A builder of handling modules supplies a large manufacturer under contracts renewed each year. Its axes drive belts, screws and gearboxes, and it wants one synchronous servo motor for all of them, so that a line can be repaired from one spare. The motor has an angled connector and takes a single cable for power and feedback.

Fitters bolt it to a machine plate from the motor's side of the flange, often between other equipment, and aim the cable wherever there is room. After a power cut the axis must know its position without a reference run. It must turn smoothly at low speed. The shaft may face gearbox oil or run dry behind a pulley, and the motor is hosed down from time to time.

| Item | Target or limit |
|---|---|
| Volume | 10,000 a year |
| Torque | 2.2 Nm continuous at 6,000 rpm; 11.7 Nm peak |
| Cooling | 40 °C still air, on a plate that sheds 1.5 W/K |
| Supply | existing drive on 400 V mains (480 V at most), 17 A peak |
| Shaft load | 400 N sideways at mid-length, with 100 N pushing inward |
| Bearing life | 30,000 h under 400 N, at any speed |
| Rotor inertia | 1.1 kg cm² at most |
| Flange | 72 mm square, spigot 60 j6 x 2.5, four M5 on a 75 mm circle |
| Shaft end | 14 k6 x 30, M5 centre thread |
| Length behind flange face | 170 mm; 195 mm with the connector aimed rearward |
| Height above shaft axis | 70 mm, connector included |
| Body outline | within the flange square, connector and its seat excepted |
| Mass | 2.8 kg at most |
| Protection | IP65, shaft included |
| Cable | M17 quick-lock plug, nine contacts, aimed over at least 270° |
| Position memory | 3,000 turns or more |

---

**A body that hides behind its own flange**

The continuous rating is 2.2 Nm × 628 rad/s = 1,380 W. The flange fixes the section. Its M5 screws stand at 26.5 mm from both centre lines and go in from behind, so a plain square body would bury them. A round body that clears them is 66 mm across at most, and leaves no metal for screws that hold the motor together. I take a square with a recess in each corner. The arms of the cross carry four long M4 screws beside the mounting screws.

Behind the flange the recess walls lie 22 mm from the axis, with a 4.5 mm root radius centred on the mounting screw. Along the stator they have to move out to 24 mm, so a screw head cannot pass straight in. The 6.2 mm mounting holes let an M5 x 16 lean outward as it enters. That is awkward for the fitter, but it lets the stator be 65 mm across.

The body splits into a 23 mm front shield, an 83 mm housing and a 48 mm rear housing. A one-piece cast can loses: 1° of draft over 83 mm is 1.4 mm a side, all to be bored away again. The housing is a 6063 extrusion that carries recesses and screw channels for nothing more than a saw cut. The front shield, rear housing and rear cover change shape along their length, with hubs, bosses or spigots, so at 10,000 a year they are die-cast in A380 and turned only where they locate or seal.

Behind the flange the body is 71.2 mm wide. At the full 72 mm, 0.1 mm of paint and half of the ±0.4 mm to which the extrusion is ordered would put each side 0.3 mm outside the flange. The smaller body leaves 0.1 mm a side for centring the bore, and its outer walls keep 1.9 mm beside the tie screws and 1.3 mm beside the dowels.

The tie screws enter from the flange face, sunk below it, and end in the rear housing. Short screws at each end would need eight threads in the housing instead. At 2 kN each the joint faces hold 4 × 2,000 N × 0.15 × 0.035 m = 42 Nm, against 11.7 Nm. A dowel at each end of the housing sets the angle.

**Torque from 56 mm of iron**

A distributed winding has end turns that cross their neighbours and lengthen the body. Coils on single teeth stand only 7 mm beyond the core, so I use twelve teeth and eight poles.

The bore is 40 mm. At 44 mm the same rotor design comes to about 1.3 kg cm², past the limit. At 40 mm the hubs and the shaft within them give 0.41, the magnets 0.41, and wrap, shaft ends and bearings bring it to about 0.9.

Magnets 3.25 mm thick put roughly 0.94 T across the gap. A tooth gathers a 10.5 mm pitch into 5.4 mm, so it runs at 10.5 × 0.94 / 5.4 = 1.8 T, near saturation. A thinner tooth would choke the flux, and a thicker one takes copper room.

Each tooth gets 54 turns of 0.56 mm copper, four coils in series to a phase, in star. I estimate 0.83 Nm/A warm, nearly 12 Nm at 17 A, where the iron saturates, and 325 V between phases at 6,000 rpm when cold. With 66 turns the voltage would be 397 V, which leaves a 400 V drive nothing to push current with. With 45 turns, 17 A would give only about 10 Nm.

A nozzle inside a closed ring needs a free lane that copper could fill. So the 0.35 mm sheets are stamped as a chain of twelve segments on thin hinges. The bonded stack unrolls, is wound with about 3 mm between finished coils, and rolls shut. PEN film lines the slots, glass-filled PPS caps insulate the tooth ends, and a ring-shaped FR-5 board joins the 24 coil ends. The insulation sees a 480 × 1.41 = 680 V link.

The stack is 0.08 mm larger than its seat and goes into a heated housing. Hot running leaves about a third of that grip, which I estimate still holds 90 Nm. Epoxy potting carries the coils' heat to the core and the housing. Copper loss at the rating is 3 × 2.8² × 4 × 0.78 Ω = 73 W. With some 50 W from core, seal and bearings, I expect the winding to rise 85 K, to 125 °C.

For smooth running the magnets sit in two rows. Twelve slots and eight poles cog 24 times a turn, every 15°, so the rows are set 7.5° apart by a dog and pocket on two identical sintered hubs. At 6,000 rpm each 8.1 g magnet pulls outward with 0.0081 × 0.0177 × 628² = 57 N, about 0.2 MPa on its glue. A glass-fibre wrap backs the glue and leaves 0.5 mm to the bore.

**Belt pull, heat growth and the encoder**

The front bearing's centre is 33 mm behind the belt load, and the rear one is 89 mm further back. The front bearing therefore takes 400 × 122/89 = 548 N and the rear one 148 N. A 6203 in front, at 9.95 kN, gives (9,950/548)³ = 6,000 million turns. A 6202 would last about half as long. A larger bearing takes a wider cast hub, and a wider seal than the 42 mm one in front, through whose seat it goes in.

The shaft is 42CrMo4. Its highest bending stress, notches aside, is at the 16.5 mm relief under the rear edge of the front bearing: 12.6 Nm gives 29 MPa. Peak torque gives 24 MPa of shear in the 13.5 mm relief at the output shoulder. The sharp groove of the shaft's retaining ring governs: 10.8 Nm on 16.2 mm is 26 MPa, or 104 MPa with a notch factor of 4, and even annealed 42CrMo4 bears some 300 MPa reversed. The shear, doubled for its relief, is 48 MPa against about 170 MPa.

The front bearing is fixed, so the pulley stays put as the motor warms. A shoulder and a retaining ring hold each of its rings, and the outer ring's clip is bevelled to wedge out end play. The rear 6201 slides in its pocket against a wave washer of about 53 N. The seal runs on a hardened 16 mm track at 5 m/s. The track is smaller than the 17 mm journal, so the bearing passes over it without scratching it. Two lips with grease between them cover the dry pulley case.

The encoder is a bought multiturn unit of 4,096 turns, on a taper in the shaft's rear end. Bolted rigidly to the housing, its small bearings would fight every bit of run-out and about 0.1 mm of heat growth. A slotted spring-steel arm holds it against turning and gives sideways; 0.03 mm of run-out costs it 125 N/mm × 0.03 = 4 N.

**One cable, aimed by hand**

The connector's barrel and nose reach 44 mm from the swivel axis. Stood upright on its seat, 41.5 mm above the shaft, that length would end at 85.5 mm. Laid over in an elbow, the top is at 62.8 mm. The 5.9 mm pedestal leaves over 5 mm between barrel and body for the cable plug's nut, through the whole 330° swing.

Three phase leads leave the potting through a window in the rear bearing wall and make a loop beside the encoder. The earth lead loops there too, from its own screw. The loops give slack for the swing and for crimping contacts outside the nose. The screened data pair runs on the other side of the encoder.

**Putting it together**

The wound stator is shrunk into the housing and potted with its thermistor. The rotor is pressed into the front shield's bearing, then ring and seal follow from the front. The rotor enters the stator on a guide, since the magnets pull it sideways. Next come the rear housing, tie screws, earth, encoder and connector, and the cover last. The cover is sunk flush, so two threads in it let its own screws jack it off for service.

**Against the brief**

- Volume: to be tested in production; processes and tools are chosen for 10,000 a year.
- Continuous torque and cooling: to be tested. Plain PET film is good for about 130 °C, so 125 °C would leave little. A potted winding without a fan is allowed a rise of 85 K in that class, so my estimate would have nothing to spare, and this film keeps 680 V off the housing. The slots therefore have PEN film of class 155, which allows 110 K, and the tooth caps and the board match it in PPS and FR-5; all three cost more than PET, polyamide and FR4. The encoder's heat limit is still to be had from its maker, and must cover the housing's 110 °C.
- Peak torque: to be tested; the estimate at 17 A has little margin. If it falls short, the stack must grow into the 16 mm of length still free.
- Supply: to be tested. 325 V cold at full speed should fit 400 V mains, and the insulation has to stand 480 V. The power contacts carry 14 A continuously and 20 A for 10 s, so the 17 A peak must be short.
- Shaft load: met, 104 MPa at the worst notch against some 300 MPa; the 100 N push passes through a retaining ring whose groove bears over 3 kN.
- Bearing life: missed at full speed. Under 400 N it is 30,000 h up to 3,300 rpm, but about 16,600 h at 6,000 rpm, where 325 N is the limit. Grease life in a housing near 110 °C is also to be tested. Ordinary grease won't last 30,000 h there, so both bearings need a high-temperature one, which isn't in the model yet; its life must first be worked out from its maker's data. The front bearing must become a 6303, whose 13.5 kN gives (13,500/548)³ = 14,950 million turns, or 41,500 h at 6,000 rpm. Its 47 mm outside means working out the hub, clip and seal anew, in the room of the cored pockets round the hub; it is also 2 mm wider, which the length limit can spare, and adds some 50 g.
- Inertia: met, about 0.9 kg cm².
- Flange and shaft end: met as given, with leaning mounting screws.
- Length: met, 154 mm, and 175.5 mm with the connector aimed rearward.
- Height: met, 62.8 mm.
- Outline: met, 71.2 mm behind the flange, and at most 71.8 mm with paint and the extrusion's tolerance.
- Mass: met, about 2.4 kg.
- IP65: to be tested; every joint of the body has an O-ring or gasket, the shaft has a lip seal, and the connector's swivel relies on its own seal. The lip seal's hollow side faces the gearbox oil; its life dry behind a pulley needs a test too.
- Cable: met, M17 with nine contacts and 330° of swing.
- Position memory: met, 4,096 turns.
- Smoothness: to be tested.

The model that follows still has the 6203. I hold back its release until the 6303 is worked out, since that alters the casting tools.

design.py (build123d, millimetres) builds the pieces and their assembly, and ends with product, the parts list, where each made piece names the folder of its shop programs. Its other words: bodies: what moves as one, the first standing still; joins: how the copies of a body hold; joints: a tree, each at 0 in the pose drawn; holds_by: the pair that keeps a setting, or hand, or load; flexible: thin and springy; cables: drawn only; order: each copy with the way it comes from, and how far; show: about six seconds of the product at work; stands: false if it is held, hung or bolted down; mounted: what a wall, door or bench holds; in_place: wound, tied or threaded where it sits; carries: the load of its use; yearly: how many are made in a year; spec: the ratings, loads, sizes and flows of such a product; drives: what moves each axis; tools: tool points with their payload. Part 1 of 2:

FILE: design.py
"""Permanent-magnet servo motor: 72 mm flange, 12 slots, 8 poles, 2.2 Nm at 6000 rpm, one angled connector.

The motor's own frame has z along the shaft, out of the flange face, and y toward the connector.
"""

from functools import cache
from math import cos, degrees, dist, hypot, radians, sin, tan

from build123d import *


# ---- Body
FRAME = 72
HALF = FRAME / 2
BODY_HALF = 35.6  # behind the flange: 0.4 a side for paint, the extrusion's tolerance and the bore's centring
SHIELD_L, HOUSING_L, REAR_L = 23, 83, 48
HOUSING_Z = -SHIELD_L
REAR_Z = HOUSING_Z - HOUSING_L
END_Z = REAR_Z - REAR_L
EDGE_R, REAR_EDGE_R = 2, 1  # long edges beside the corner recesses, and round the rear face
SHIELD_WALL, HOUSING_WALL, REAR_WALL = 22, 24, 26.5  # from the axis to the walls of the corner recesses
SHIELD_ROOT_R, HOUSING_ROOT_R, REAR_ROOT_R = 4.5, 2.5, 4
SHIELD_RAMP, REAR_RAMP = (-19, -22.3), 7
SHIELD_DRAFT, REAR_DRAFT, CORE_DRAFT = 0.5, 0.5, 1  # degrees, on the castings
BREAK, SEAM = 0.2, 0.3  # broken edges, and the chamfer at the front shield's seam
LEAD = 0.5  # lead-in of bores and spigots
STOCK = 0.5  # on the faces of castings that are machined

# ---- Flange to IEC 60072: spigot 60 j6, four M5 on a 75 circle
FLANGE_T, FLANGE_R, FLANGE_EDGE = 7, 3, 0.5
SPIGOT_D, SPIGOT_H = 60, 2.5
RECESS_D, RECESS_Z = 55, -1
MOUNT_PCD, MOUNT_D = 75, 6.2  # for M5 x 16, which leans 2.5 to bring its head past the housing
FLANGE_BLEND, MOUNT_SEAT_D = 0.8, 8.9  # between the flange's back and the recesses, and the flat under each screw's head
TIE_AT, TIE_HOLE_D, TIE_SINK_D, TIE_SINK = (-18.5, 31.2), 4.5, 7.6, 4.5
TIE_L, TIE_SHANK_D, TIE_ROLLED, TIE_THREAD, TIE_DRILL = 110, 3.55, 16, 11, 14
TIE_MOUTH_D = 4.6  # lead-in of the tapped holes

# ---- Registers and their O-rings
FRONT_REGISTER_D, REAR_REGISTER_D, COVER_REGISTER_D = 62, 65.5, 64.5
REGISTER_L, REGISTER_WALL, REGISTER_PLAY = 5.5, 2.6, 0.05
CORD, GROOVE_DEPTH, GROOVE_W, GROOVE_AT = 1.5, 1.15, 2, 1

# ---- A dowel ISO 2338 m6 clocks each shield on the housing; it enters before the register does
DOWEL_AT, DOWEL_D, DOWEL_L, DOWEL_DEPTH = (12.4, 32.8), 2.5, 12, 6
DOWEL_SEAT_D, DOWEL_HOLE_D, DOWEL_MOUTH_D, DOWEL_DRILL = 2.48, 2.6, 3.2, 7.5  # reamed in the shields, drilled in the housing

# ---- Bearings: 6203 fixed in front, 6201 floating behind
FRONT_BEARING, REAR_BEARING = (17, 40, 12), (12, 32, 10)  # bore, outside, width
FRONT_BEARING_Z, REAR_BEARING_Z = -24, -112  # their rear faces
FRONT_SEAT_PLAY, REAR_SEAT_PLAY = 0.01, 0.02  # H6, and G7 so that the rear ring slides
SEAL_D, SEAL_W, SEAL_PRESS = 42, 7, 0.25  # DIN 3760 form AS, with a rubber rim
BORE_RING_D, BORE_RING_T, BORE_RING_EDGE, BEVEL = 42.2, 1.75, 1.25, 15  # a bevelled ring for a 40 bore: it wedges out 0.12 of play either way
BORE_GROOVE_D, BORE_GROOVE_UNDER = 43.2, 0.3  # the groove starts behind the bearing's face, so that the ring bears on the bearing
BORE_RING_Z = FRONT_BEARING_Z + FRONT_BEARING[2]
SHAFT_RING_T, SHAFT_GROOVE_D, SHAFT_GROOVE_W = 1, 16.2, 1.1  # DIN 471, 17
FRONT_HUB_D, FRONT_HUB_Z, FRONT_HUB_BORE = 47, -26.5, 34
SHIELD_POCKET_Z, SHIELD_RIB, SHIELD_POCKETS = -3.5, 2, 4
SHIELD_CORES = ((TIE_AT, 4.2, 19.5), ((17.8, 30.8), 4.2, 19.5), ((11.6, 32.2), 3.4, 17), ((-11.6, 32.2), 3.4, 17))  # place, diameter, depth
WAVE_FREE, WAVE_GAP, WAVE_T, WAVE_DS = 3, 2, 0.4, (26.5, 31.5)  # 53 N, and 37 to 69 N over the tolerances of the lengths
WAVE_PRESS = 0.2

# ---- Rear housing, from its joint face
FLOOR_T, ROOM_D = 4, 63.9
REAR_HUB_D, REAR_HUB_BORE, REAR_HUB_WALL = 38, 22, 2.5
POCKET_Z = REAR_BEARING_Z - WAVE_GAP - REAR_Z
REAR_HUB_END = POCKET_Z - REAR_HUB_WALL
WINDOW_R, WINDOW_W, WINDOW_ARC = 25, 7.6, (45, 135)  # way for the leads
BOSS_D, BOSS_Z, BOSS_CORE_DEPTH, ARM_SCREW_R, EARTH_AT = 8, -14, 6.5, 24, (0, -24)
COVER_T, COVER_WALL, COVER_RIM, COVER_PLAY, COVER_SCREW_AT = 3, 2.5, 1.5, 0.35, (20, 29.3)  # sunk in the rear face
JACK_HOLES = [(-16, 30.6), (16, -30.6)]  # M3, outside the O-ring: two of the cover's own screws press it off
COVER_Z = END_Z + COVER_T
CORE_D, CORE_DEPTH, REAR_CORE_D, REAR_CORE_DEPTH, REAR_CORE_AT = 5, 37, 5.5, 28, (-20.6, 30.3)  # cored holes: the first diameter in the bosses, the rest in the corners
TIE_CORE_D, TIE_CORE_DEPTH, CORNER_CORE_D = 3, 11, 5
M3_HOLE_D, M3_SINK_D = 3.4, 6.8
BOSSES = [(ARM_SCREW_R, 0), (-ARM_SCREW_R, 0), EARTH_AT]
PEDESTAL, PEDESTAL_R, PEDESTAL_H, PEDESTAL_Z = 25, 2.6, 5.5, -25.5
PEDESTAL_BORE = 16
PAD_W, PAD_L, PAD_H = 35, 35.5, 0.3
PEDESTAL_Y = HALF + PEDESTAL_H
SWIVEL_Z = REAR_Z + PEDESTAL_Z

# ---- Stator: twelve teeth, 54 turns each, four in series to a phase, in star
# With saturation and skew, and the magnets at 110 C: 0.83 Nm/A, so 2.45 Nm at 2.95 A, and 12 Nm at 17 A. Cold: 0.9 Nm/A, and 325 V between phases at 6000 rpm.
# At 2.2 Nm and 6000 rpm it draws 2.8 A, and loses 70 W in the copper, 40 W in the core and 12 W in seal and bearings; on a plate that sheds 1.5 W/K the winding rises 85 K.
TEETH, STATOR_D, STATOR_BORE, STATOR_TURN = 12, 65, 40, 45  # the turn brings leads and thermistor to the window
SHRINK = 0.08  # goes in at 160 C; a third of it is left with the housing at 110 C, and holds 90 Nm
STACK_L, STACK_Z, STATOR_SHEET = 56, -36.5, 0.35
TOOTH_W, TIP_Y, YOKE_Y, SLOT_MOUTH, SLOT_R = 5.4, 21, 29.1, 2.6, 0.4
HINGE_T, HINGE_L, HINGE_HOOK, JOINT_V = 0.35, 2.4, 0.15, 0.5  # the strap that links two segments, the hook that turns the cut away from it, and the vee of the joint that closes the ring
RIM_FLAT = 0.2  # over the closing joint: keeps its burr off the housing, and marks it for stacking
JOINT_GAP = 0.02  # the joints are cut without scrap, so their faces touch; they are drawn this far apart
PEG_D, PEG_HOLE_D, PEG_Y, PEG_L = 1.1, 1.2, 30.2, 2  # behind the tooth's root, where there is little flux
LINER_T, LINER_LEGS, OVERHANG = 0.2, (2.6, 4.7), 2  # the liners lap so far onto the insulators at each end
SEPARATOR_RS, SEPARATOR_PAST, SEPARATOR_R = (21.3, 29.9), 5, 1  # between the two phases in each slot, and on between their end turns
CHEEK_T, CHEEK_H, CHEEK_WS, NOSE_R, NOSE_WALL = 1, 7.1, (10.2, 13.6), 1, 1.1
POST_W, POST_H = 3, 8.6  # carries the board 1.5 clear of the end turns
WIRE_D, WIRE_MOST, WIRE_PITCH = 0.6, 0.625, 0.64  # 0.56 copper with grade 2 enamel, class 200: the nearest stock size, and its size over the enamel
ROWS, LAYERS = 12, ((11, 0), (0, 10), (10, 0), (0, 10), (8, 0), (0, 4))  # the rows, from the yoke, at which each layer starts and ends
BOARD_DS, BOARD_T, TAIL_HOLE_D, LEAD_HOLE_D = (40.4, 58.4), 1.6, 0.8, 1.3
LEAD_R, SENSOR_R, SENSOR_NOTCH_W = 27.2, 26.2, 3.6
SENSOR_D, SENSOR_L, SLEEVE_D, SLEEVE_L = 1.9, 4, 3.2, 12
POTTING_SKIN, POTTING_COVER, POTTING_DS = 0.5, 1.5, (46, 59.2)  # over the cheeks, and over the board; it steps in to pass the registers
TOOTH_PITCH = 360 / TEETH
TOOTH_TURNS = [TOOTH_PITCH * k for k in range(TEETH)]  # U, V, W, U, ...: the first three lie at the star point, the last three at the leads
STACK_END = STACK_Z - STACK_L
WINDOW_Y, WINDOW_H = (TIP_Y + YOKE_Y) / 2, YOKE_Y - TIP_Y
NOSE_X, NOSE_H = TOOTH_W / 2 - NOSE_R, OVERHANG + NOSE_R + LINER_T
BOARD_Z = STACK_END - POST_H - BOARD_T
POTTING_Z = BOARD_Z - POTTING_COVER
SLEEVE_Z, SLEEVE_WALL = STACK_END - CHEEK_H, (SLEEVE_D - SENSOR_D) / 2
TAIL_L = POST_H + BOARD_T + 0.5
LINK_VOLTS, COIL_OHMS = 680, 28  # on 480 V mains; a coil as the link sees it at rated load, back EMF and reactance included (its copper has 0.78 at 130 C)

# ---- Rotor: two hubs, face to face, that their dogs turn by half a cogging period
POLES, SKEW = 8, 7.5
CORE_OD, CORE_BORE, CORE_PRESS, RIB_W, RIB_H = 32, 20, 0.03, 1.5, 0.8
DOG_R, DOG_ANGLE, DOG_D, DOG_H, DOG_PLAY, DOG_DRAFT = 13, 90, 2.6, 1.2, 0.05, 12
HUB_LEAD, HUB_LAND = 0.4, 0.2  # the bore's lead-in, and the flat that it ends in
MAGNET_T, MAGNET_ARC, GLUE, WRAP_D = 3.25, 39, 0.05, 39
PUTTY_D, PUTTY_H, PUTTY_R = 3.6, 1.5, 13.4
PACK_L = STACK_L / 2
MAGNET_R = CORE_OD / 2 + GLUE + MAGNET_T

# ---- Shaft: end 14 k6 x 30 to IEC 60072, centre thread M5 to DIN 332
END_D, END_L, END_CHAMFER = 14, 30, 0.6
CENTRE_THREAD, CENTRE_DRILL, CENTRE_SINK_D = 12.5, 17, 8
COLLAR_D, NECK_D, STUB_D, STUB_Z = 22, 16, 11.5, -118
TRACK_D, TRACK_Z, TRACK_RISE = 16, -8.4, 1.3  # the seal's track, induction-hardened; the bearing and its ring pass over it clear
JOURNAL_PRESS, RELIEF_W, RELIEF_DEPTH = 0.004, 2, 0.25  # k5 journals, DIN 509 reliefs
TAPER_D, TAPER_L, TAPER = 8, 6, 1 / 3  # seat of the encoder
TAPER_ROOM, TAPER_THREAD, TAPER_DRILL = 8, 16, 18  # depths from the stub's end

# ---- Encoder and torque arm
ENCODER_D, ENCODER_L, ENCODER_PAD, ENCODER_HUB_D, ENCODER_SCREW_R = 36, 24, 0.7, 9, 13.5
ARM_T, ARM_BORE, ARM_EYES = 0.3, 11, (7, 6)  # the eyes on the housing's bosses, and on the encoder's pads
ARM_LEAF, ARM_SLOT, ARM_ROOT_R, ARM_SPANS = 0.7, 1, 0.4, (11.8, 14)  # the leaves and their slots, and how far these reach from each eye
CENTRE_SCREW_L, CENTRE_SCREW_Z = 25, -128.5
PLUG_L, PLUG_H, PLUG_Z, PLUG_DEPTH, PLUG_PITCH = 6, 4, -140, 4, 1.25
DATA_PLUG, SENSOR_PLUG = (3, 95), (2, 60)  # poles, and the turn from the top
ARM_Z = REAR_Z + BOSS_Z
ENCODER_Z = ARM_Z - ARM_T
LUG_T, LUG_L, LUG_TURN, LOCK_T = 0.8, 11, 90, 0.4  # DIN 46234 and DIN 6798

# ---- Connector: M17 quick-lock, nine contacts; from the top of the pedestal, x toward its mouth
BASE_CORNER_H, BASE_H, SWIVEL_H, BASE_SCREWS = 3.5, 5.3, 8.5, 19.8
DRUM_D, NECK_OD, BARREL_D, BARREL_Z, BARREL_L = 23, 19, 19, 10, 33
CHIN_R, THROAT_R, THROAT_Z, ROOF_REAR, ROOF_FRONT, ROOF_R, LEDGE_Z = 16.8, 13.8, 6.7, 21.3, 19.7, 1.2, 10.8
NOSE_D, NOSE_L, NOSE_LUG = 16, 11, 0.4
NOSE_BORE, NOSE_SEAT, INSERT_L, PIN_CIRCLE = 13.6, 6, 16, 8.8
CRIMP_AT, WELL_AT, PIN_TIP = 3, 9, 14  # from the insert's rear: each contact lies in a chamber of its own, 5 or more from the next by air and surface
POWER_PINS, SIGNAL_PINS = (66, 114, 162, 18), (330, 300, 270, 240, 210)  # U, V, W, earth; data pair, screen, brake pair
POWER_CONTACT, SIGNAL_CONTACT = (1, 2, 2.8), (0.6, 1.4, 1.8)  # pin, crimp barrel, well
GASKET_DS, GASKET_T, GASKET_SEAT = (16.5, 22.5), 1, 0.8
M25_THREAD, M25_DRILL, M25_HOLE_D = 5.5, 7, 2.9
POWER_WIRE, SIGNAL_WIRE, DATA_WIRE, POWER_BACK = 1.6, 0.8, 2.2, 2  # the leads, and the place of the power leads behind the swivel's axis
LOOP_RS, LOOP_ZS, LOOP_ENDS = (25, 23, 21, 27), (-126.5, -137), (-35, 195)  # service loops beside the encoder: U, V, W, earth; out and back; far ends
STRAP_W, STRAP_T, STRAP_ANGLE = 2.5, 0.8, -12  # cable tie

UP = (Align.CENTER, Align.CENTER, Align.MIN)
DOWN = (Align.CENTER, Align.CENTER, Align.MAX)
FLIP = Rot(0, 180, 0)


def polar(r, angle):
    return r * cos(radians(angle)), r * sin(radians(angle))


def four(x, y):
    """A point and its three copies, a quarter turn apart."""
    return [(x, y), (-y, x), (-x, -y), (y, -x)]


def turned(x, y, angle):
    return tuple(Vector(x, y).rotate(Axis.Z, angle))[:2]


def slope(length, angle):
    return abs(length) * tan(radians(angle))


def outline(points, plane=Plane.XZ):
    """A polygon; on the XZ plane it is the half section (radius, z) of a round piece."""
    with BuildSketch(plane) as sketch:
        with BuildLine():
            Polyline(*points, close=True)
        make_face()
    return sketch.sketch


def rounded(corners):
    """A polygon through (x, y, corner radius)."""
    with BuildSketch() as sketch:
        add(outline([corner[:2] for corner in corners], Plane.XY))
        for x, y, r in corners:
            fillet(sketch.vertices().sort_by_distance((x, y, 0))[0], r)
    return sketch.sketch


def annulus(inner, outer, z=0):
    with BuildSketch(Plane.XY.offset(z)) as sketch:
        Circle(outer / 2)
        Circle(inner / 2, mode=Mode.SUBTRACT)
    return sketch.sketch


def cross(z, half, wall, root_r, edge_r=EDGE_R):
    """The body's section: a square with a recess in each corner."""
    with BuildSketch(Plane.XY.offset(z)) as sketch:
        Rectangle(2 * half, 2 * wall)
        Rectangle(2 * wall, 2 * half)
        fillet(sketch.vertices().sort_by_distance((0, 0, 0))[4:], edge_r)
        fillet([v for v in sketch.vertices() if abs(abs(v.X) - abs(v.Y)) < 0.01], root_r)
    return sketch.sketch


def register(bore, way):
    """Radius and height along a turned spigot with its O-ring groove, from the joint face to the tip."""
    r, bottom = (bore - REGISTER_PLAY) / 2, bore / 2 - GROOVE_DEPTH
    path = [(r, 0), (r, GROOVE_AT), (bottom, GROOVE_AT), (bottom, GROOVE_AT + GROOVE_W), (r, GROOVE_AT + GROOVE_W), (r, REGISTER_L - LEAD), (r - LEAD, REGISTER_L)]
    return [(x, way * z) for x, z in path]


def register_cut(bore, way, face, inner):
    """What the lathe takes from a cast joint face, its spigot and the spigot's tip."""
    beyond = way * (REGISTER_L + 2)
    path = [(FRAME, 0), *register(bore, way), (inner, way * REGISTER_L), (inner, beyond), (FRAME, beyond)]
    return outline([(r, face + z) for r, z in path])


def cast_spigot(bore, way, face):
    """The half section of a spigot as cast."""
    lean, inner = slope(REGISTER_L, 3), bore / 2 - REGISTER_WALL
    tip = face + way * (REGISTER_L + STOCK)
    outer, root = bore / 2 + STOCK, face + way * STOCK
    return outline([(inner - lean, face), (outer + lean + 0.6, face), (outer + lean + 0.6, root), (outer + lean, root + way * 0.6), (outer, tip), (inner, tip)])


@cache
def tapped_hole(size, core, thread, depth, mouth=None):
    """A blind hole along -z with a carbide drill's point, its thread and its lead-in."""
    lead = [(mouth / 2, 0), (size / 2, (size - mouth) / 2)] if mouth else [(size / 2, 0)]
    with BuildPart() as hole:
        revolve(outline([(0, 0), *lead, (size / 2, -thread), (core / 2, -thread), (core / 2, -depth), (0, -depth - slope(core / 2, 20))]), Axis.Z)
    return hole.part


@cache
def dowel_hole(d):
    """A jig-drilled blind hole along -z, with its lead-in."""
    with BuildPart() as hole:
        revolve(outline([(0, 0), (DOWEL_MOUTH_D / 2, 0), (d / 2, (d - DOWEL_MOUTH_D) / 2), (d / 2, -DOWEL_DRILL), (0, -DOWEL_DRILL - slope(d / 2, 31))]), Axis.Z)
    return hole.part


# ------------------------------------------------------------------ Front shield


def shield_pocket():
    """One of the cored pockets between hub and rim; the ribs stand between them."""
    back, half_turn = HOUSING_Z - STOCK, 180 / SHIELD_POCKETS
    with BuildPart() as pocket:
        for z in (back, SHIELD_POCKET_Z):
            lean = slope(z - back, CORE_DRAFT)
            apex = (SHIELD_RIB / 2 + lean) / sin(radians(half_turn))
            with BuildSketch(Plane.XY.offset(z)) as sketch:
                Circle(FRONT_REGISTER_D / 2 - REGISTER_WALL - slope(REGISTER_L, 3) - lean)
                Circle(FRONT_HUB_D / 2 + lean, mode=Mode.SUBTRACT)
                add(outline([(apex, 0), *[(apex + HALF, way * slope(HALF, half_turn)) for way in (-1, 1)]], Plane.XY), mode=Mode.INTERSECT)
                fillet(sketch.vertices(), 1.8 - lean)
        loft(ruled=True)
        fillet(pocket.faces().sort_by(Axis.Z)[-1].edges(), 0.8)
    return pocket.part


def flange_blend():
    """The blends between the flange's back and the two walls of one recess; they stop short of the screw's head."""
    with BuildSketch(Plane.YZ.offset(BODY_HALF - EDGE_R - BREAK)) as section:
        with Locations((SHIELD_WALL - 1, 1 - FLANGE_T)):
            Rectangle(FLANGE_BLEND + 1, FLANGE_BLEND + 1, align=(Align.MIN, Align.MAX))
        with Locations((SHIELD_WALL + FLANGE_BLEND, -FLANGE_T - FLANGE_BLEND)):
            Circle(FLANGE_BLEND, mode=Mode.SUBTRACT)
    with BuildPart() as blend:
        extrude(section.sketch, amount=SHIELD_WALL + SHIELD_ROOT_R - BODY_HALF + EDGE_R)
        mirror(about=Plane((0, 0, 0), z_dir=(1, -1, 0)))
        with Locations((*polar(MOUNT_PCD / 2, 45), 0)):
            Cylinder(MOUNT_SEAT_D / 2, SHIELD_L, align=DOWN, mode=Mode.SUBTRACT)
    return blend.part


@cache
def cast_front_shield():
    half = lambda z: BODY_HALF - slope(z, SHIELD_DRAFT)
    back, seat_r, seal_r = HOUSING_Z - STOCK, FRONT_BEARING[1] / 2 - STOCK, SEAL_D / 2 - STOCK
    with BuildPart() as shield:
        with BuildSketch(Plane.XY.offset(STOCK)):
            RectangleRounded(*[FRAME + 2 * slope(STOCK, SHIELD_DRAFT)] * 2, FLANGE_R)
        extrude(amount=-FLANGE_T - STOCK, taper=SHIELD_DRAFT)
        fillet(shield.faces().sort_by(Axis.Z)[0].edges(), FLANGE_EDGE)
        loft([cross(1 - FLANGE_T, half(1 - FLANGE_T), SHIELD_WALL, SHIELD_ROOT_R),
              cross(SHIELD_RAMP[0], half(SHIELD_RAMP[0]), SHIELD_WALL, SHIELD_ROOT_R),
              cross(SHIELD_RAMP[1], half(SHIELD_RAMP[1]), HOUSING_WALL, HOUSING_ROOT_R),
              cross(HOUSING_Z + SEAM, half(HOUSING_Z + SEAM), HOUSING_WALL, HOUSING_ROOT_R),
              cross(back, half(back) - SEAM - STOCK, HOUSING_WALL - SEAM - STOCK, HOUSING_ROOT_R + SEAM + STOCK, EDGE_R - SEAM - STOCK)], ruled=True)
        with PolarLocations(0, 4):
            add(flange_blend())
        with Locations((0, 0, STOCK)):
            Cone(SPIGOT_D / 2 + STOCK + 0.1, SPIGOT_D / 2 + STOCK, SPIGOT_H, align=UP)
        revolve(cast_spigot(FRONT_REGISTER_D, -1, HOUSING_Z), Axis.Z)
        with Locations((0, 0, back)):
            Cone(FRONT_HUB_D / 2 - 0.3, FRONT_HUB_D / 2 - 0.1, back - FRONT_HUB_Z, align=DOWN)
        with PolarLocations(0, SHIELD_POCKETS):
            add(shield_pocket(), mode=Mode.SUBTRACT)
        # recess, seal seat and bearing seat, on one core
        revolve(outline([(0, SPIGOT_H + STOCK), (RECESS_D / 2 + 0.5, SPIGOT_H + STOCK), (RECESS_D / 2, RECESS_Z + 1), (RECESS_D / 2 - 1, RECESS_Z),
                         (seal_r + 0.2, RECESS_Z), (seal_r - 0.1, RECESS_Z - SEAL_W + STOCK), (seat_r + 0.2, RECESS_Z - SEAL_W + STOCK),
                         (seat_r - 0.3, FRONT_BEARING_Z + STOCK), (FRONT_HUB_BORE / 2 + 0.2, FRONT_BEARING_Z + STOCK), (FRONT_HUB_BORE / 2, FRONT_HUB_Z), (0, FRONT_HUB_Z)]),
                Axis.Z, mode=Mode.SUBTRACT)
        # the corners are cored, but for the dowel's place: blind, or through for the tie screws
        for place, d, depth in SHIELD_CORES:
            with Locations(*[(*spot, back) for spot in four(*place) if dist(spot, DOWEL_AT) > d]):
                Cone(d / 2, d / 2 - slope(depth, CORE_DRAFT), depth, align=UP, mode=Mode.SUBTRACT)
        with Locations(*[(x, y, STOCK) for x, y in four(*TIE_AT)]):
            Cone(TIE_SINK_D / 2 - STOCK, TIE_SINK_D / 2 - 0.25, TIE_SINK, align=DOWN, mode=Mode.SUBTRACT)
    return shield.part


def shield_face():
    """The turned flange face and spigot, from the outside in."""
    r = SPIGOT_D / 2
    return [(FRAME, 0), (r, 0), (r, SPIGOT_H - LEAD), (r - LEAD, SPIGOT_H), (RECESS_D / 2, SPIGOT_H)]


def shield_bore():
    """The turned seats of the lip ring and the front bearing, from the mouth in."""
    seal, seat, step = SEAL_D / 2, (FRONT_BEARING[1] + FRONT_SEAT_PLAY) / 2, RECESS_Z - SEAL_W
    return [(seal + LEAD, RECESS_Z), (seal, RECESS_Z - LEAD), (seal, step), (seat + 0.3, step), (seat, step - 0.3), (seat, FRONT_BEARING_Z), (FRONT_HUB_BORE / 2, FRONT_BEARING_Z)]


def bevel_z(r):
    """The slanted flank of the retaining ring and of its groove."""
    return BORE_RING_Z + BORE_RING_EDGE + slope(1, BEVEL) * (BORE_RING_D / 2 - r)


def make_front_shield():
    with BuildPart() as shield:
        add(cast_front_shield())
        revolve(outline([*shield_face(), (RECESS_D / 2, 5), (FRAME, 5)]), Axis.Z, mode=Mode.SUBTRACT)
        chamfer(shield.faces().filter_by(Plane.XY).filter_by_position(Axis.Z, -BREAK, BREAK)[0].outer_wire().edges(), FLANGE_EDGE)
        revolve(outline([(0, RECESS_Z), *shield_bore(), (0, FRONT_BEARING_Z)]), Axis.Z, mode=Mode.SUBTRACT)
        mouth, bottom, back = FRONT_HUB_BORE / 2, BORE_GROOVE_D / 2, BORE_RING_Z - BORE_GROOVE_UNDER
        revolve(outline([(mouth, back), (bottom, back), (bottom, bevel_z(bottom)), (mouth, bevel_z(mouth))]), Axis.Z, mode=Mode.SUBTRACT)
        revolve(register_cut(FRONT_REGISTER_D, -1, HOUSING_Z, FRONT_HUB_D / 2 + 2), Axis.Z, mode=Mode.SUBTRACT)
        with PolarLocations(MOUNT_PCD / 2, 4, 45):
            Cylinder(MOUNT_D / 2, FLANGE_T, align=DOWN, mode=Mode.SUBTRACT)
        with Locations(*four(*TIE_AT)):
            CounterBoreHole(TIE_HOLE_D / 2, TIE_SINK_D / 2, TIE_SINK)
        with Locations(Pos(*DOWEL_AT, HOUSING_Z) * FLIP):
            add(dowel_hole(DOWEL_SEAT_D), mode=Mode.SUBTRACT)
    return shield.part


# ------------------------------------------------------------------ Housing


def housing_bore():
    """The bore from the rear end to the front: register, stator seat, its shoulder, register."""
    rear, seat, front = REAR_REGISTER_D / 2, STATOR_D / 2, FRONT_REGISTER_D / 2
    step, shoulder = -HOUSING_L + REGISTER_L + 1, STACK_Z - HOUSING_Z
    return [(rear + LEAD, -HOUSING_L), (rear, -HOUSING_L + 2 * LEAD), (rear, step), (seat, step + 1), (seat, shoulder), (front, shoulder), (front, -2 * LEAD), (front + LEAD, 0)]


def make_housing():
    with BuildPart() as housing:
        extrude(cross(0, BODY_HALF, HOUSING_WALL, HOUSING_ROOT_R), amount=-HOUSING_L)
        with Locations(*four(*TIE_AT)):
            Hole(TIE_HOLE_D / 2)
        revolve(outline([(0, -HOUSING_L), *housing_bore(), (0, 0)]), Axis.Z, mode=Mode.SUBTRACT)
        with Locations(Pos(*DOWEL_AT), Pos(*DOWEL_AT, -HOUSING_L) * FLIP):
            add(dowel_hole(DOWEL_HOLE_D), mode=Mode.SUBTRACT)
    return housing.part


# ------------------------------------------------------------------ Rear housing and cover

PEDESTAL_TOP = Plane((0, PEDESTAL_Y, PEDESTAL_Z), x_dir=(0, 0, 1), z_dir=(0, 1, 0))
COVER_FACE = COVER_Z - REAR_Z


def cover_section(inset):
    """Half width, recess wall and root radius of the rear face, set in from its edge."""
    inset += slope(REAR_L - REAR_RAMP, REAR_DRAFT)
    return BODY_HALF - inset, REAR_WALL - inset, REAR_ROOT_R + inset


def encoder_room():
    """The half section of the room behind the floor, round the bearing hub."""
    floor, hub = ROOM_D / 2 - slope(COVER_FACE + FLOOR_T, CORE_DRAFT), REAR_HUB_D / 2
    return outline([(0, COVER_FACE), (ROOM_D / 2, COVER_FACE), (floor, -FLOOR_T - 1), (floor - 1, -FLOOR_T), (hub + 1, -FLOOR_T), (hub, -FLOOR_T - 1),
                    (hub - 0.4, REAR_HUB_END), (0, REAR_HUB_END)])


@cache
def cast_rear_housing():
    seat_r = REAR_BEARING[1] / 2 - STOCK
    front = BODY_HALF - slope(REAR_RAMP, REAR_DRAFT)
    with BuildPart() as rear:
        extrude(cross(-REAR_RAMP, BODY_HALF, REAR_WALL, REAR_ROOT_R), amount=REAR_RAMP - REAR_L, taper=REAR_DRAFT)
        fillet(rear.faces().sort_by(Axis.Z)[0].edges(), REAR_EDGE_R)
        loft([cross(-REAR_L, *cover_section(COVER_RIM - 0.15), 1.5), cross(COVER_FACE, *cover_section(COVER_RIM), 1.5)], ruled=True, mode=Mode.SUBTRACT)
        loft([cross(-REAR_RAMP, BODY_HALF, REAR_WALL, REAR_ROOT_R), cross(0, front, HOUSING_WALL, HOUSING_ROOT_R), cross(STOCK, front - 0.02, HOUSING_WALL - 0.1, HOUSING_ROOT_R)], ruled=True)
        # pad and pedestal of the connector
        with Locations((0, HALF + PAD_H, -REAR_RAMP)):
            Box(PAD_W, 2, PAD_L, align=(Align.CENTER, Align.MAX, Align.MAX))
        with BuildSketch(PEDESTAL_TOP.offset(PAD_H - PEDESTAL_H)):
            RectangleRounded(PEDESTAL + 0.2, PEDESTAL + 0.2, PEDESTAL_R)
        extrude(amount=PEDESTAL_H - PAD_H + STOCK, taper=REAR_DRAFT)
        revolve(encoder_room(), Axis.Z, mode=Mode.SUBTRACT)
        with Locations(*[(x, y, -FLOOR_T) for x, y in BOSSES]):
            Cone(BOSS_D / 2 - 0.4, BOSS_D / 2, STOCK - FLOOR_T - BOSS_Z, align=DOWN)
        with Locations(*[(0.83 * x, 0.83 * y, -FLOOR_T) for x, y in BOSSES]):  # ties each boss to the hub
            Cone(BOSS_D / 2 - 1, BOSS_D / 2 - 0.7, -FLOOR_T - REAR_HUB_END - 0.5, align=DOWN)
        with Locations(*[(x, y, STOCK) for x, y in BOSSES]):
            Cone(CORE_D / 2 - 0.4, CORE_D / 2, BOSS_CORE_DEPTH + STOCK, align=DOWN, mode=Mode.SUBTRACT)
        revolve(cast_spigot(REAR_REGISTER_D, 1, 0), Axis.Z)
        Cone(REAR_HUB_D / 2, REAR_HUB_D / 2 - 0.3, REGISTER_L + STOCK, align=UP)
        revolve(outline([(0, REGISTER_L + STOCK), (seat_r + 0.2, REGISTER_L + STOCK), (seat_r - 0.2, POCKET_Z + STOCK), (REAR_HUB_BORE / 2 + 0.2, POCKET_Z + STOCK),
                         (REAR_HUB_BORE / 2, REAR_HUB_END), (0, REAR_HUB_END)]), Axis.Z, mode=Mode.SUBTRACT)
        # ways for the leads
        with BuildSketch(Plane.XY.offset(STOCK)):
            SlotArc(Edge.make_circle(WINDOW_R, start_angle=WINDOW_ARC[0], end_angle=WINDOW_ARC[1]), WINDOW_W)
        extrude(amount=-FLOOR_T - STOCK - 1.5, dir=(0, 0, 1), taper=3, mode=Mode.SUBTRACT)
        with Locations(PEDESTAL_TOP.offset(STOCK)):
            Cone(PEDESTAL_BORE / 2 - 0.5, PEDESTAL_BORE / 2, PEDESTAL_Y - ROOM_D / 2 + 3, align=DOWN, mode=Mode.SUBTRACT)
        # the corners are cored from both ends: place, z of the mouth, diameter, depth
        for place, z, d, depth in ((TIE_AT, STOCK, TIE_CORE_D, -TIE_CORE_DEPTH), (REAR_CORE_AT, COVER_FACE, REAR_CORE_D, REAR_CORE_DEPTH),
                                   (COVER_SCREW_AT, REGISTER_L + STOCK, CORNER_CORE_D, -CORE_DEPTH - REGISTER_L - STOCK),
                                   (COVER_SCREW_AT, COVER_FACE, 2.5, -COVER_FACE - CORE_DEPTH)):
            with BuildPart(mode=Mode.PRIVATE) as pin:
                revolve(outline([(0, z), (d / 2, z), (d / 2 - slope(depth, CORE_DRAFT), z + depth), (0, z + depth)]), Axis.Z)
            with Locations(*four(*place)):
                add(pin.part, mode=Mode.SUBTRACT)
    return rear.part


def rear_bore():
    """The turned pocket of the rear bearing, from the mouth in."""
    seat = (REAR_BEARING[1] + REAR_SEAT_PLAY) / 2
    return [(seat + LEAD, REGISTER_L), (seat, REGISTER_L - LEAD), (seat, POCKET_Z), (REAR_HUB_BORE / 2, POCKET_Z)]


def cover_seat():
    """The turned seat of the cover, from the mouth in."""
    r, end = COVER_REGISTER_D / 2, COVER_FACE + REGISTER_L + 0.5
    return [(r + LEAD, COVER_FACE), (r, COVER_FACE + 2 * LEAD), (r, end), (r - 1, end + 2)]


def make_rear_housing():
    with BuildPart() as rear:
        add(cast_rear_housing())
        revolve(register_cut(REAR_REGISTER_D, 1, 0, 0), Axis.Z, mode=Mode.SUBTRACT)
        revolve(outline([(0, REGISTER_L), *rear_bore(), (0, POCKET_Z)]), Axis.Z, mode=Mode.SUBTRACT)
        revolve(outline([(0, COVER_FACE), *cover_seat(), (0, cover_seat()[-1][1])]), Axis.Z, mode=Mode.SUBTRACT)
        with Locations(*four(*TIE_AT)):
            add(tapped_hole(4, 3.3, TIE_THREAD, TIE_DRILL, TIE_MOUTH_D), mode=Mode.SUBTRACT)
        with Locations(DOWEL_AT):
            add(dowel_hole(DOWEL_SEAT_D), mode=Mode.SUBTRACT)
        with Locations(*[(x, y, BOSS_Z) for x, y in BOSSES]):
            Cylinder(3 / 2, -BOSS_Z, align=UP, mode=Mode.SUBTRACT)  # M3
            Cylinder(BOSS_D / 2, STOCK, align=DOWN, mode=Mode.SUBTRACT)
        with Locations(*[(x, y, COVER_FACE) for x, y in four(*COVER_SCREW_AT)]):
            Cylinder(3 / 2, -COVER_FACE - CORE_DEPTH, align=UP, mode=Mode.SUBTRACT)  # M3
        with Locations(PEDESTAL_TOP):
            Box(PAD_W, PAD_W, 2 * STOCK, align=UP, mode=Mode.SUBTRACT)
            with GridLocations(BASE_SCREWS, BASE_SCREWS, 2, 2):
                add(tapped_hole(2.5, 2.05, M25_THREAD, M25_DRILL), mode=Mode.SUBTRACT)
    return rear.part


@cache
def cast_cover():
    inner = COVER_REGISTER_D / 2 - REGISTER_WALL - slope(REGISTER_L, 3)
    with BuildPart() as cover:
        extrude(cross(STOCK, *cover_section(COVER_RIM + COVER_PLAY + 0.1), 1.5), amount=-COVER_T - STOCK, taper=2)
        fillet(cover.faces().sort_by(Axis.Z)[0].edges(), 0.4)
        revolve(cast_spigot(COVER_REGISTER_D, 1, 0), Axis.Z)
        revolve(outline([(0, STOCK), (inner, STOCK), (inner - 1, COVER_WALL - COVER_T), (0, COVER_WALL - COVER_T)]), Axis.Z, mode=Mode.SUBTRACT)
    return cover.part


def make_encoder_cover():
    with BuildPart() as cover:
        add(cast_cover())
        revolve(register_cut(COVER_REGISTER_D, 1, 0, 0), Axis.Z, mode=Mode.SUBTRACT)
        with Locations(*[Pos(x, y, -COVER_T) * Rot(180, 0, 0) for x, y in four(*COVER_SCREW_AT)]):
            CounterSinkHole(M3_HOLE_D / 2, M3_SINK_D / 2, COVER_T, 90)
        with Locations(*JACK_HOLES):
            Cylinder(3 / 2, COVER_T, align=DOWN, mode=Mode.SUBTRACT)  # M3
    return cover.part


# ------------------------------------------------------------------ Stator


def slot_corners():
    """One slot with its mouth, about the y axis: (x, y, corner radius)."""
    lean = TOOTH_PITCH / 2
    root, tip = turned(-TOOTH_W / 2, YOKE_Y, -lean), turned(-TOOTH_W / 2, TIP_Y, -lean)
    lip = (SLOT_MOUTH / 2, tip[1] + slope(tip[0] - SLOT_MOUTH / 2, lean))
    side = [(SLOT_MOUTH / 2, STATOR_BORE / 2 - 1.5, 0.3), (*lip, 0.3), (*tip, SLOT_R), (*root, SLOT_R)]
    return [*side, (0, YOKE_Y / cos(radians(lean)), 0.5), *[(-x, y, r) for x, y, r in side[::-1]]]


def yoke_joint(closing):
    """The cut behind one slot, about the y axis: up to the hinge and along under its strap, or with a vee right through the rim."""
    start, rim = YOKE_Y + 0.8, (STATOR_D + SHRINK) / 2
    middle, strap = (start + rim) / 2, rim - HINGE_T
    if closing:
        return [(0, start), (0, middle - JOINT_V), (JOINT_V, middle), (0, middle + JOINT_V), (0, rim)]
    x, y = turned(0, strap, -degrees(HINGE_L / strap))
    return [(0, start), (0, strap), (x, y), (x + HINGE_HOOK, y - HINGE_HOOK)]


def joint_gap(closing):
    with BuildSketch() as gap:
        with BuildLine():
            Polyline(*yoke_joint(closing))
            offset(amount=JOINT_GAP / 2, kind=Kind.INTERSECTION)
        make_face()
    return gap.sketch


def make_stator_lamination():
    """Twelve segments in a chain, stamped closed. The bonded stack unrolls on its eleven hinges until the teeth stand parallel for winding:
    the shoes are then 8 apart and the coils 3, for a nozzle of 2. Each strap is strained 4% as it opens, and again as it closes."""
    # The strip is fully annealed electrical steel to EN 10106, sold with insulating varnish on both faces
    with BuildPart() as sheet:
        with BuildSketch():
            Circle((STATOR_D + SHRINK) / 2)
            Circle(STATOR_BORE / 2, mode=Mode.SUBTRACT)
            with PolarLocations(0, TEETH, TOOTH_PITCH / 2):
                add(rounded(slot_corners()), mode=Mode.SUBTRACT)
            with PolarLocations(PEG_Y, TEETH):
                Circle(PEG_HOLE_D / 2, mode=Mode.SUBTRACT)
            for turn in TOOTH_TURNS:
                add(joint_gap(turn == 0), rotation=turn - TOOTH_PITCH / 2, mode=Mode.SUBTRACT)
            with PolarLocations((STATOR_D + SHRINK) / 2 - RIM_FLAT, 1, 90 - TOOTH_PITCH / 2):
                Rectangle(1, HALF, align=(Align.MIN, Align.CENTER), mode=Mode.SUBTRACT)
        extrude(amount=STATOR_SHEET)
    return sheet.part


def make_tooth_insulator():
    """As wide as the tooth, so that both liners lap onto its flanks and into the corners of its cheeks."""
    cheek = (WINDOW_H + CHEEK_T) / 2
    with BuildPart() as cap:
        with BuildSketch(Plane.XZ) as nose:
            Rectangle(TOOTH_W, NOSE_H, align=(Align.CENTER, Align.MIN))
            fillet(nose.vertices().group_by(Axis.Y)[-1], NOSE_R)
        extrude(amount=cheek, both=True)
        for y, width, height in ((-cheek, CHEEK_WS[0], CHEEK_H), (cheek, CHEEK_WS[1], CHEEK_H), (-cheek, POST_W, POST_H)):
            with BuildSketch():
                with Locations((0, y)):
                    RectangleRounded(width, CHEEK_T, 0.3)
            extrude(amount=height, taper=0.5)
        with BuildSketch():
            RectangleRounded(TOOTH_W - 2 * NOSE_WALL, WINDOW_H - 0.4, 0.6)
        extrude(amount=NOSE_H - NOSE_WALL, taper=2, mode=Mode.SUBTRACT)
        with Locations((0, PEG_Y - WINDOW_Y, 0)):
            Cone(PEG_D / 2 + 0.1, PEG_D / 2, PEG_L, align=UP)
            Cylinder(PEG_D / 2, PEG_L, align=DOWN)
        chamfer(cap.edges().sort_by(Axis.Z)[0], 0.15)
    return cap.part


def make_slot_liner():
    """A channel on one flank of a tooth; x = 0 is the flank."""
    with BuildPart() as liner:
        with BuildSketch():
            RectangleRounded(2 * LINER_LEGS[1] + 2, WINDOW_H, SLOT_R, align=(Align.MIN, Align.CENTER))
            offset(amount=-LINER_T, mode=Mode.SUBTRACT)
            for leg, side in zip(LINER_LEGS, (Align.MAX, Align.MIN)):
                with Locations((leg, 0)):
                    Rectangle(FRAME, WINDOW_H, align=(Align.MIN, side), mode=Mode.SUBTRACT)
        extrude(amount=STACK_L / 2 + OVERHANG, both=True)
    return liner.part


SEPARATOR = (SEPARATOR_RS[1] - SEPARATOR_RS[0], STACK_L + 2 * SEPARATOR_PAST)
SEPARATOR_AT = Rot(0, 0, TOOTH_PITCH / 2) * Pos(sum(SEPARATOR_RS) / 2, LINER_T / 2) * Rot(90, 0, 0)


def make_phase_separator():
    with BuildPart() as strip:
        with BuildSketch():
            RectangleRounded(*SEPARATOR, SEPARATOR_R)
        extrude(amount=LINER_T)
    return strip.part


def coil_runs():
    """The wire's straight runs in the order of winding: across the tooth, along it from the middle of the window, and the radius of their bends.
    The wire steps a row at the rear end turn, and a layer at the front one."""
    runs = []
    for layer, (first, last) in enumerate(LAYERS):
        r, step = NOSE_R + LINER_T + WIRE_PITCH * (layer + 0.5), 1 if last > first else -1
        run = lambda side, row: (side * (NOSE_X + r), WIRE_PITCH * ((ROWS - 1) / 2 - row), r)
        runs += [run(1, first)] if layer == 0 else []
        for row in range(first, last, step):
            runs += [run(-1, row), run(1, row + step)]
    return [*runs, run(-1, last)]


COIL_RUNS = coil_runs()
COIL_START, COIL_END = COIL_RUNS[0][:2], COIL_RUNS[-1][:2]


def make_coil():
    tail = -STACK_L / 2 - TAIL_L
    with BuildPart() as coil:
        with BuildLine():
            last = Vector(*COIL_START, tail)
            for k, ((x0, y0, r0), (x1, y1, r1)) in enumerate(zip(COIL_RUNS, COIL_RUNS[1:])):
                out, across = Vector(0, 0, (-1) ** k), Vector(x1 - x0, y1 - y0).normalized()
                here, there = [Vector(x, y) + out * (STACK_L / 2 + OVERHANG + r1) for x, y in ((x0, y0), (x1, y1))]
                Line(last, here - out * r0)
                TangentArc(here - out * r0, here + across * r0, tangent=out)
                Line(here + across * r0, there - across * r1)
                TangentArc(there - across * r1, last := there - out * r1, tangent=across)
            Line(last, (*COIL_END, tail))
        with BuildSketch(Plane.XY.offset(tail)):
            with Locations(COIL_START):
                Circle(WIRE_MOST / 2)
        sweep()
    return coil.part


# In the stator's frame, where the first tooth stands on the y axis
TAILS = [[turned(x, y + WINDOW_Y, turn) for x, y in (COIL_START, COIL_END)] for turn in TOOTH_TURNS]
LEAD_PADS = [turned(0, LEAD_R, turn) for turn in TOOTH_TURNS[-3:]]


def board_outline():
    """A ring, notched for the thermistor's sleeve."""
    with BuildSketch() as sketch:
        add(annulus(*BOARD_DS))
        with Locations((0, SENSOR_R + SENSOR_NOTCH_W)):
            SlotCenterToCenter(2 * SENSOR_NOTCH_W, SENSOR_NOTCH_W, rotation=90, mode=Mode.SUBTRACT)
    return sketch.sketch


def make_interconnect_board():
    with BuildPart() as board:
        extrude(board_outline(), amount=BOARD_T)
        for places, d in (([p for pair in TAILS for p in pair], TAIL_HOLE_D), (LEAD_PADS, LEAD_HOLE_D)):
            with Locations(*places):
                Hole(d / 2)
    return board.part


def make_thermistor():
    with BuildPart() as bead:
        Cylinder(SENSOR_D / 2, SENSOR_L, align=UP)
        fillet(bead.edges().sort_by(Axis.Z)[-1], SENSOR_D / 3)
    return bead.part


def make_sensor_sleeve():
    """Reinforced insulation round the thermistor. Its closed end lies on a coil at the star point, and its mouth is 11 from any live copper."""
    with BuildPart() as sleeve:
        Cylinder(SLEEVE_D / 2, SLEEVE_L, align=DOWN)
        fillet(sleeve.edges().sort_by(Axis.Z)[-1], SLEEVE_WALL)
        with Locations((0, 0, -SLEEVE_WALL)):
            Cylinder(SENSOR_D / 2, SLEEVE_L, align=DOWN, mode=Mode.SUBTRACT)
    return sleeve.part


def make_potting():
    """Resin over both rows of end turns and the board, joined through the slots' mouths; z = 0 is the middle of the stack."""
    middle, end, gap, gate = STACK_Z - STACK_L / 2, STACK_L / 2, 0.02, 0.12
    crown = COIL_RUNS[-1][2] + WIRE_MOST / 2 + gap
    with BuildPart() as winding:
        with BuildSketch(Plane.XZ.offset(-WINDOW_Y)):
            RectangleRounded(2 * (NOSE_X + crown), 2 * (end + OVERHANG + crown), crown)
        extrude(amount=WINDOW_H / 2 + 0.1, both=True)
        for side, width in zip((-1, 1), CHEEK_WS):
            with Locations((0, WINDOW_Y + side * (WINDOW_H + CHEEK_T) / 2, 0)):
                Box(width + 2 * gap, CHEEK_T + 2 * gate, 2 * (end + CHEEK_H + gap))
        for y, width, depth, height in ((TIP_Y - CHEEK_T / 2, POST_W, CHEEK_T, POST_H), (PEG_Y, PEG_D + 0.2, PEG_D + 0.2, PEG_L),
                                        (YOKE_Y - CHEEK_T / 2, TOOTH_W + 2 * LINER_LEGS[1], CHEEK_T, OVERHANG)):
            with Locations((0, y, 0)):
                Box(width + 2 * gap, depth + 2 * gap, 2 * (end + height + gap))
        with Locations(Rot(0, 0, 90) * SEPARATOR_AT * Pos(0, 0, LINER_T / 2)):
            Box(SEPARATOR[0] + 2 * gap, SEPARATOR[1] + 2 * gap, LINER_T + 2 * gap)
    with BuildPart() as resin:
        for way, outer, height in ((1, FRONT_REGISTER_D, CHEEK_H + POTTING_SKIN), (1, POTTING_DS[0], POST_H + POTTING_SKIN),
                                   (-1, STATOR_D, CHEEK_H + POTTING_SKIN), (-1, POTTING_DS[1], STACK_END - POTTING_Z)):
            extrude(annulus(STATOR_BORE, outer, way * end), amount=way * height)
        with PolarLocations(STATOR_BORE / 2, TEETH, TOOTH_PITCH / 2):
            Box(TIP_Y - STATOR_BORE / 2, SLOT_MOUTH - 2 * gap, STACK_L, align=(Align.MIN, Align.CENTER, Align.CENTER))
        for turn in TOOTH_TURNS:
            add(winding.part, rotation=(0, 0, turn), mode=Mode.SUBTRACT)
        with Locations((0, 0, BOARD_Z - middle)):
            add(extrude(board_outline(), amount=BOARD_T, mode=Mode.PRIVATE), mode=Mode.SUBTRACT)
        with Locations(*[(x, y, -end - 0.1) for pair in TAILS for x, y in pair]):
            Cylinder(TAIL_HOLE_D / 2, TAIL_L, align=DOWN, mode=Mode.SUBTRACT)
        with Locations(*[(x, y, BOARD_Z - middle) for x, y in LEAD_PADS]):
            Cylinder(POWER_WIRE / 2 + 0.1, SLEEVE_L, align=DOWN, mode=Mode.SUBTRACT)
        with Locations((0, SENSOR_R, SLEEVE_Z - middle)):
            Cylinder(SLEEVE_D / 2, SLEEVE_L, align=DOWN, mode=Mode.SUBTRACT)
    return resin.part

# ------------------------------------------------------------------ Rotor


def shaft_outline(stock=0.0):
    """Radius and z from the output end to the stub; stock is what the lathe leaves for grinding."""
    end, track, seat = END_D / 2 + stock, TRACK_D / 2 + stock, (CORE_BORE + CORE_PRESS) / 2 + stock
    front, rear = [(bearing[0] + JOURNAL_PRESS) / 2 + stock for bearing in (FRONT_BEARING, REAR_BEARING)]
    collar, neck, stub, rear_shoulder = COLLAR_D / 2, NECK_D / 2, STUB_D / 2, REAR_BEARING_Z + REAR_BEARING[2]
    return [(end - END_CHAMFER, END_L), (end, END_L - END_CHAMFER), (end, 0), (track - 0.4, 0), (track, -2 * LEAD), (track, TRACK_Z),
            (front, TRACK_Z - TRACK_RISE), (front, FRONT_BEARING_Z), (collar - 0.3, FRONT_BEARING_Z), (collar, FRONT_BEARING_Z - 0.3), (collar, STACK_Z), (seat, STACK_Z),
            (seat, STACK_END - 1), (seat - LEAD, STACK_END - 2), (neck, STACK_END - 2), (neck, rear_shoulder + 0.3), (neck - 0.3, rear_shoulder), (rear, rear_shoulder),
            (rear, REAR_BEARING_Z - 0.5), (stub, REAR_BEARING_Z - 1.5), (stub, STUB_Z + 0.3), (stub - 0.3, STUB_Z)]


# bottom diameter, lower z and width: the reliefs at the four shoulders, and the groove of the retaining ring
SHAFT_GROOVES = [(END_D - 2 * RELIEF_DEPTH, 0, RELIEF_W), (FRONT_BEARING[0] - 2 * RELIEF_DEPTH, FRONT_BEARING_Z, RELIEF_W),
                 (SHAFT_GROOVE_D, BORE_RING_Z, SHAFT_GROOVE_W),
                 (CORE_BORE - 2 * RELIEF_DEPTH, STACK_Z - 0.6, 0.6), (REAR_BEARING[0] - 2 * RELIEF_DEPTH, REAR_BEARING_Z + REAR_BEARING[2] - RELIEF_W, RELIEF_W)]


def taper_r(depth):
    return (TAPER_D - TAPER * depth) / 2


def make_shaft():
    with BuildPart() as shaft:
        revolve(outline([(0, END_L), *shaft_outline(), (0, STUB_Z)]), Axis.Z)
        for d, z, width in SHAFT_GROOVES:
            extrude(annulus(d, d + 2, z), amount=width, mode=Mode.SUBTRACT)
        with Locations((0, 0, END_L)):
            add(tapped_hole(5, 4.2, CENTRE_THREAD, CENTRE_DRILL), mode=Mode.SUBTRACT)
            Cone(0, CENTRE_SINK_D / 2, CENTRE_SINK_D / 2 / tan(radians(30)), align=DOWN, mode=Mode.SUBTRACT)
        with Locations(Pos(0, 0, STUB_Z) * Rot(180, 0, 0)):
            add(tapped_hole(3, 2.5, TAPER_THREAD, TAPER_DRILL), mode=Mode.SUBTRACT)
            Cone(taper_r(TAPER_ROOM), taper_r(0), TAPER_ROOM, align=DOWN, mode=Mode.SUBTRACT)
    return shaft.part


def rotor_outline():
    """A disc with a rib between each two magnets."""
    with BuildSketch() as sketch:
        Circle(CORE_OD / 2)
        with PolarLocations(CORE_OD / 2, POLES, 180 / POLES):
            RectangleRounded(2 * RIB_H, RIB_W, 0.5)
    return sketch.sketch


def make_rotor_hub(bore_d=CORE_BORE):
    """Carries one row of magnets. Its dog and pocket take those of its twin, which is turned over."""
    # The flux in the hub hardly changes, so solid sintered iron serves
    bore, land = bore_d / 2, CORE_BORE / 2 + HUB_LAND
    lead = [(land + HUB_LEAD, 0), (land, HUB_LEAD), (bore, HUB_LEAD)]
    with BuildPart() as hub:
        extrude(rotor_outline(), amount=PACK_L)
        revolve(outline([(0, 0), *lead, *[(r, PACK_L - z) for r, z in lead[::-1]], (0, PACK_L)]), Axis.Z, mode=Mode.SUBTRACT)
        with Locations((*polar(DOG_R, DOG_ANGLE), PACK_L)):
            Cone(DOG_D / 2, DOG_D / 2 - slope(DOG_H, DOG_DRAFT), DOG_H, align=UP)
        with Locations((*polar(DOG_R, SKEW - DOG_ANGLE), PACK_L)):
            r, depth = (DOG_D + DOG_PLAY) / 2, DOG_H + 0.2
            Cone(r - slope(depth, DOG_DRAFT), r, depth, align=DOWN, mode=Mode.SUBTRACT)
    return hub.part


def make_magnet():
    """An arc tile with relieved edges, about the x axis."""
    with BuildPart() as tile:
        revolve(outline([(MAGNET_R - MAGNET_T, GLUE), (MAGNET_R, GLUE), (MAGNET_R, PACK_L - GLUE), (MAGNET_R - MAGNET_T, PACK_L - GLUE)], Plane.XZ.rotated((0, 0, -MAGNET_ARC / 2))), Axis.Z, MAGNET_ARC)
        chamfer(tile.edges().filter_by(Axis.Z).sort_by(Axis.X)[2:], 0.5)
    return tile.part


def make_rotor_wrap():
    with BuildPart() as wrap:
        extrude(annulus(2 * MAGNET_R + 0.04, WRAP_D), amount=STACK_L)
    return wrap.part


def make_balance_weight():
    with BuildPart() as putty:
        Cylinder(PUTTY_D / 2, PUTTY_H, align=UP)
        fillet(putty.edges().sort_by(Axis.Z)[-1], PUTTY_H - 0.3)
    return putty.part


# ------------------------------------------------------------------ Bearings, rings and seals


def make_bearing_ring(bearing, outer):
    bore, outside, width = bearing
    parting, ball_r = bore + 0.32 * (outside - bore), 0.1 * (outside - bore)
    with BuildPart() as ring:
        extrude(annulus(parting + 0.1, outside) if outer else annulus(bore, parting), amount=width)
        if outer:
            chamfer(ring.edges().filter_by(GeomType.CIRCLE).group_by(SortBy.RADIUS)[-1], 0.3)
        with Locations((0, 0, width / 2)):
            Torus((parting - ball_r) / 2, ball_r + 0.02 * outer, mode=Mode.SUBTRACT if outer else Mode.ADD)
    return ring.part


def make_bore_ring():
    rim = BORE_RING_D / 2
    with BuildPart() as ring:
        with BuildSketch():
            Circle(rim)
            with Locations((0, 0.8)):
                Circle(rim - 3.1, mode=Mode.SUBTRACT)
            with Locations((-5, 17.3), (5, 17.3)):
                Circle(2.8)
                Circle(1.25, mode=Mode.SUBTRACT)
            Rectangle(4, BORE_RING_D, align=(Align.CENTER, Align.MIN), mode=Mode.SUBTRACT)
        extrude(amount=BORE_RING_T)
        flank = [(r, bevel_z(r) - BORE_RING_Z) for r in (rim - 3, rim + 1)]
        revolve(outline([*flank, (rim + 1, flank[0][1])]), Axis.Z, mode=Mode.SUBTRACT)
    return ring.part


def make_shaft_ring():
    with BuildPart() as ring:
        with BuildSketch():
            with Locations((0, -0.4)):
                Circle(SHAFT_GROOVE_D / 2 + 1.9)
            with Locations((-2.6, 9.8), (2.6, 9.8)):
                Circle(1.9)
                Circle(0.85, mode=Mode.SUBTRACT)
            Circle(SHAFT_GROOVE_D / 2, mode=Mode.SUBTRACT)
            Rectangle(1.2, SHAFT_GROOVE_D, align=(Align.CENTER, Align.MIN), mode=Mode.SUBTRACT)
        extrude(amount=SHAFT_RING_T)
    return ring.part


def make_wave_washer():
    rise, (inner, outer) = (WAVE_GAP + WAVE_PRESS - WAVE_T) / 2, WAVE_DS
    with BuildPart() as wave:
        for angle in range(0, 121, 10):
            with BuildSketch(Plane.XZ.rotated((0, 0, angle))):
                with Locations((inner / 2, rise * (1 - cos(radians(3 * angle))))):
                    Rectangle((outer - inner) / 2, WAVE_T, align=Align.MIN)
        loft()
    with BuildPart() as washer:
        with PolarLocations(0, 3):
            add(wave.part)
    return washer.part


def make_lip_ring():
    """A radial shaft seal, with its hollow side outward, toward a gearbox's oil. Grease between its two lips keeps it from running dry behind a pulley."""
    r, lip = (SEAL_D + SEAL_PRESS) / 2, TRACK_D / 2
    with BuildPart() as seal:
        revolve(outline([(lip, 0.6), (lip, 0.2), (lip + 1.5, 0), (r - 0.5, 0), (r, 0.5), (r, SEAL_W), (r - 1.6, SEAL_W), (r - 1.6, 2.6), (r - 2.4, 1.8), (lip + 3, 1.8), (lip + 2.2, 2.8),
                         (lip + 2.6, 5), (lip + 2.6, 6), (lip + 0.8, 6), (lip - 0.15, 4.8), (lip + 1, 2.6), (lip + 1, 1)]), Axis.Z)
    return seal.part


def o_ring_bore(bore):
    return bore - 2 * CORD + 0.5


def make_o_ring(bore):
    with BuildPart() as ring:
        Torus((o_ring_bore(bore) + CORD) / 2, CORD / 2)
    return ring.part


# ------------------------------------------------------------------ Encoder

PLUG_Y = ENCODER_D / 2 - PLUG_DEPTH


def plug_width(poles):
    return PLUG_PITCH * poles + 2


def make_encoder_body():
    """z = 0 is the face of the two pads that carry the torque arm."""
    with BuildPart() as body:
        with Locations((0, 0, -ENCODER_PAD)):
            Cylinder(ENCODER_D / 2, ENCODER_L, align=DOWN)
        chamfer(body.edges().filter_by(GeomType.CIRCLE), 0.8)
        with PolarLocations(ENCODER_SCREW_R, 2, 90):
            Cylinder(ARM_EYES[1] / 2, ENCODER_PAD, align=DOWN)
            Cylinder(1.25, M25_THREAD, align=DOWN, mode=Mode.SUBTRACT)
        Hole(ENCODER_HUB_D / 2 + 0.03)
        for poles, turn in (DATA_PLUG, SENSOR_PLUG):
            with Locations(Rot(0, 0, turn) * Pos(0, PLUG_Y, PLUG_Z - ENCODER_Z)):
                Box(plug_width(poles) + 0.1, PLUG_L, PLUG_H + 0.1, align=(Align.CENTER, Align.MIN, Align.CENTER), mode=Mode.SUBTRACT)
                with Locations((0, 0, -PLUG_H / 2)):
                    Box(2.1, PLUG_L, 1.05, align=(Align.CENTER, Align.MIN, Align.MAX), mode=Mode.SUBTRACT)
                    with Locations((0, 1.5, 0)):
                        Box(2.1, 1.55, 1.6, align=(Align.CENTER, Align.MIN, Align.MAX), mode=Mode.SUBTRACT)
    return body.part


def make_encoder_shaft():
    """z = 0 is the gauge line of its 1:3 taper."""
    end, seat = ENCODER_Z - ENCODER_PAD - ENCODER_L - STUB_Z, CENTRE_SCREW_Z - STUB_Z
    with BuildPart() as shaft:
        revolve(outline([(1.6, TAPER_L), (taper_r(TAPER_L), TAPER_L), (taper_r(-1), -1), (ENCODER_HUB_D / 2, -1), (ENCODER_HUB_D / 2, end), (3, end), (3, seat), (1.6, seat)]), Axis.Z)
    return shaft.part
